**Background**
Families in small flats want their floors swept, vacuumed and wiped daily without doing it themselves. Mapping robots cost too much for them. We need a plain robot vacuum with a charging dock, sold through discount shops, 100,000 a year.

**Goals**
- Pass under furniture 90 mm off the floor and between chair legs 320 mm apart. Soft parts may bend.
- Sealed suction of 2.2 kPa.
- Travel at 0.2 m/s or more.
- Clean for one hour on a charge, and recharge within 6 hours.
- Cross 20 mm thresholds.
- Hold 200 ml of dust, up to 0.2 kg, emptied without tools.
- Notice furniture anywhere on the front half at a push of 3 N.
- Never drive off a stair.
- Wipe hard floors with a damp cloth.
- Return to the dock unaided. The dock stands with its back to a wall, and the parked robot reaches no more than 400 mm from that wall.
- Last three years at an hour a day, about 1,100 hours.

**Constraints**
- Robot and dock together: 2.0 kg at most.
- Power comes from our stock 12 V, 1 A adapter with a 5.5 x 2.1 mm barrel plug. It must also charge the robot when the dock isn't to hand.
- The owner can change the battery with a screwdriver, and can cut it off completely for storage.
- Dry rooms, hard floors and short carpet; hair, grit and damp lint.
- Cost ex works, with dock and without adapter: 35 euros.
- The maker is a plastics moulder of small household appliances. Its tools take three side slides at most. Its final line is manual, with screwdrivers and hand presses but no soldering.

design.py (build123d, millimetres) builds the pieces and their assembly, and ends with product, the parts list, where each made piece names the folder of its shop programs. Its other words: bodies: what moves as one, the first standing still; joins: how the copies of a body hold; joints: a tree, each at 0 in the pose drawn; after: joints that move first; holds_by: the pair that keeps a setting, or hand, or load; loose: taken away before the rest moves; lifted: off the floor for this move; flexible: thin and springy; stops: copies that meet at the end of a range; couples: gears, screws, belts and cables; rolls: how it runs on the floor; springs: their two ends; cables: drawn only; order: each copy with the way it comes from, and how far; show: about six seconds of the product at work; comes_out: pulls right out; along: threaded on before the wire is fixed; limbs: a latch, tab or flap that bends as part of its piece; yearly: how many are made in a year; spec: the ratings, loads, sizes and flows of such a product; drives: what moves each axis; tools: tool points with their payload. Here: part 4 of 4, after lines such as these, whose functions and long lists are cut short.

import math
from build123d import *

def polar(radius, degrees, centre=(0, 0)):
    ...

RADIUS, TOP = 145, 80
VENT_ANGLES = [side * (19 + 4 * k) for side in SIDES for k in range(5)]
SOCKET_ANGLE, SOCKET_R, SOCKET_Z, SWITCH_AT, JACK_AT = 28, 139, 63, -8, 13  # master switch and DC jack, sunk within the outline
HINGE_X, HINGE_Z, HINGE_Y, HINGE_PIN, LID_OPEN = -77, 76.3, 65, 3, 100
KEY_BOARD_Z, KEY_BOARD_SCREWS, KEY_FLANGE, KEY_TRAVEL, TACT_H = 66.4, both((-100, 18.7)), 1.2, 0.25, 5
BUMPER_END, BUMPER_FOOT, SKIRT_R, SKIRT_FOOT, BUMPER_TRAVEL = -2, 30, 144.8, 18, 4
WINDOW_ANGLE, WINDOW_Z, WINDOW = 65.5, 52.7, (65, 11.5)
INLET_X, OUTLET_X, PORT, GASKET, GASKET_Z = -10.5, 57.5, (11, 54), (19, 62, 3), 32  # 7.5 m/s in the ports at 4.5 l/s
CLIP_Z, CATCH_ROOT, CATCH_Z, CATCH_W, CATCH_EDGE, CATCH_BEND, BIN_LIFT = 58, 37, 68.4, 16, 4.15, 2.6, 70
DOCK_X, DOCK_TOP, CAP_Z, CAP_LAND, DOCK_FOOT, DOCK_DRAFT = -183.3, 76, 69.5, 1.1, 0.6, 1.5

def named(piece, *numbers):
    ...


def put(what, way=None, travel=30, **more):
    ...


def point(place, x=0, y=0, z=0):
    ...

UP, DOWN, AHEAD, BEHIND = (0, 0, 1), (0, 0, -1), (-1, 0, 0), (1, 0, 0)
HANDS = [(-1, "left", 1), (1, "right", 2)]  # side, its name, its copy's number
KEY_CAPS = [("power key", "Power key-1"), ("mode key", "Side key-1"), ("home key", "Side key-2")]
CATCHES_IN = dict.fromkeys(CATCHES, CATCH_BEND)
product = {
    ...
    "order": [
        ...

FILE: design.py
        {"group": "key set", "steps": [put("Key board-1"), *[put([f"Key switch-{k}", f"Key switch button-{k}"], UP) for k in (1, 2, 3)]]},
        {"group": "filter", "steps": [put("Filter frame-1"), put("Pleated filter-1", BEHIND), put("Filter mesh-1", AHEAD), put("Filter tape-1", in_place="wound")]},
        {"group": "flap", "steps": [put("Lid-1"), put("Lid magnet-1", DOWN)]},
        {"group": "bin", "steps": [put("Dust bin-1"), put("Inlet flap-1", UP, 50), put("@filter", UP, 50), put("Bin cover-1", UP)]},
        {"group": "top", "steps": [
            put("Upper shell-1"), put("Lid magnet-2", UP), put("@key set", DOWN, 60), put(named("Key board screw", 1, 2), DOWN, 50), put([cap for _, cap in KEY_CAPS], UP),
            put("@bin", UP, 70), put("@flap", UP), put("Key panel-1", UP), put("Top panel-1", UP), put(named("Panel screw", *range(1, 13)), DOWN, 50),
            put(["Master switch-1", "Master switch rocker-1"], (*polar(1, SOCKET_ANGLE), 0)), put("DC jack-1", (*polar(1, SOCKET_ANGLE), 0)),
            put("Jack nut-1", (*polar(-1, SOCKET_ANGLE), 0), 12)]},
        {"group": "front", "steps": [
            put("Bumper-1"), put("Bumper skirt-1", DOWN, 40),
            *[put(f"{piece}-{n + k}", (*polar(1, -side * WINDOW_ANGLE), 0)) for side, _, n in HANDS for piece, k in (("Side window", 0), ("Sensor hood", 3), ("Sensor board", 3), ("Sensor screw", 3))],
            put("Nose window-1", BEHIND), put("Receiver hood-1", BEHIND), put("Receiver board-1", BEHIND), put(named("Receiver screw", 1, 2), BEHIND), put(named("Bumper spring", 1, 2), BEHIND)]},
        *[{"group": f"cliff eye {k}", "steps": [put(f"Sensor hood-{k}"), put(f"Cliff lens-{k}", DOWN)]} for k in (1, 2, 3)],
        {"group": "mop", "steps": [put("Mop plate-1"), put(named("Hook tape", 1, 2, 3), DOWN), put("Mop cloth-1", DOWN), put(named("Mop spring", 1, 2), UP)]},
        {"group": "dock base", "steps": [put("Dock plate-1"), put(named("Dock contact", 1, 2), UP), put(named("Dock foot", 1, 2, 3, 4), DOWN)]},
        {"group": "dock", "steps": [
            put("Dock body-1"), put("DC jack-2", point(Rot(DOCK_DRAFT, 0, 0), 0, 1)), put("Jack nut-2", point(Rot(DOCK_DRAFT, 0, 0), 0, -1), 12), put("Dock board-1", UP), put(named("Dock screw", 1, 2), UP), put("Dock cap-1", UP),
            put(named("Dock screw", 3, 4), DOWN, 70), put("@dock base", DOWN), put(named("Dock screw", 5, 6, 7, 8), DOWN)]},
        put("Chassis-1"),
        *[put(f"@cliff eye {k}", UP, 60) for k in (1, 2, 3)], put(named("Sensor board", 1, 2, 3), UP, 60), put(named("Sensor screw", 1, 2, 3), UP, 60),
        put(named("Charging pad", 1, 2), DOWN), put(named("Pad screw", 1, 2), DOWN), put(named("Pad terminal", 1, 2), UP, 60),
        put("@swivel", DOWN), put("Caster stem-1", UP, 60), put("@mouth", DOWN), put(named("Mouth screw", 1, 2), DOWN), put("Air gasket-1", UP, 50),
        *[step for _, hand, n in HANDS for step in (
            put(f"@{hand} wheel module", UP, 80), put(f"Arm spring-{n}", UP), put(f"{hand.capitalize()} wheel hood-1", UP, 50), put(named("Hood screw", n, n + 2, n + 4), UP, 50),
            put(f"@{hand} brush drive", UP, 70), put(named("Brush case screw", 3 * n - 2, 3 * n - 1, 3 * n), UP, 60))],
        put("@blower", UP, 60), put(named("Fan screw", 1, 2, 3), UP, 50),
        put("@controller", UP), put(named("Main board screw", 1, 2, 3, 4), UP),
        put("@top", UP, 60), put(named("Shell screw", *range(1, 7)), DOWN, 70),
        put("@front", AHEAD, 150), put(named("Bumper sleeve", 1, 2), DOWN), put(named("Sleeve screw", 1, 2), DOWN),
        put("Battery pad-1", DOWN, 50), put("Battery connector-1", DOWN), put("Battery-1", DOWN, 50), put("Battery door-1", DOWN), put(named("Door screw", 1, 2), DOWN),
        put("@left side brush", DOWN), put("@right side brush", DOWN), put(named("Brush screw", 1, 2), DOWN),
        put("@mop", DOWN), put("@dock", DOWN, 90),  # the robot is set down on its dock
    ],
    "show": [
        {"move": {"power key": KEY_TRAVEL}, "seconds": 0.15},
        {"move": {"power key": 0}, "seconds": 0.15},
        {"move": {"caster": 180}, "seconds": 0.2},
        {"move": {"roll": -360, "dock": 360, "fan": 3600}, "seconds": 1.5, "steady": True},
        {"move": {"caster": 360}, "seconds": 0.2},
        {"move": {"roll": -100, "dock": 100, "left brush": 1440, "right brush": 1440, "fan": 7200}, "seconds": 1.7, "steady": True},
        {"move": {"bumper": BUMPER_TRAVEL}, "seconds": 0.2},
        {"move": {"bumper": 0}, "seconds": 0.2},
        {"move": {"lid": LID_OPEN, **CATCHES_IN}, "seconds": 0.8},
        {"move": {"bin": BIN_LIFT}, "seconds": 0.7},
        {"move": {"bin": 0}, "seconds": 0.5},
        {"move": {"lid": 0, **dict.fromkeys(CATCHES_IN, 0)}, "seconds": 0.6},
    ],
    "spec": {
        "grams": 1800,  # an estimate: 1.6 kg for the robot and 0.2 kg for the dock
        "size": [None, None, TOP], "volts": 7.4, "watts": 16.2, "run_hours": 1,
        "flows": [{"of": "air", "bar": 0.022, "in": [INLET_X, 0, 10], "out": [*polar(134, VENT_ANGLES[2]), 21], "bore": 3}],  # the pressure is below the room's
    },
}
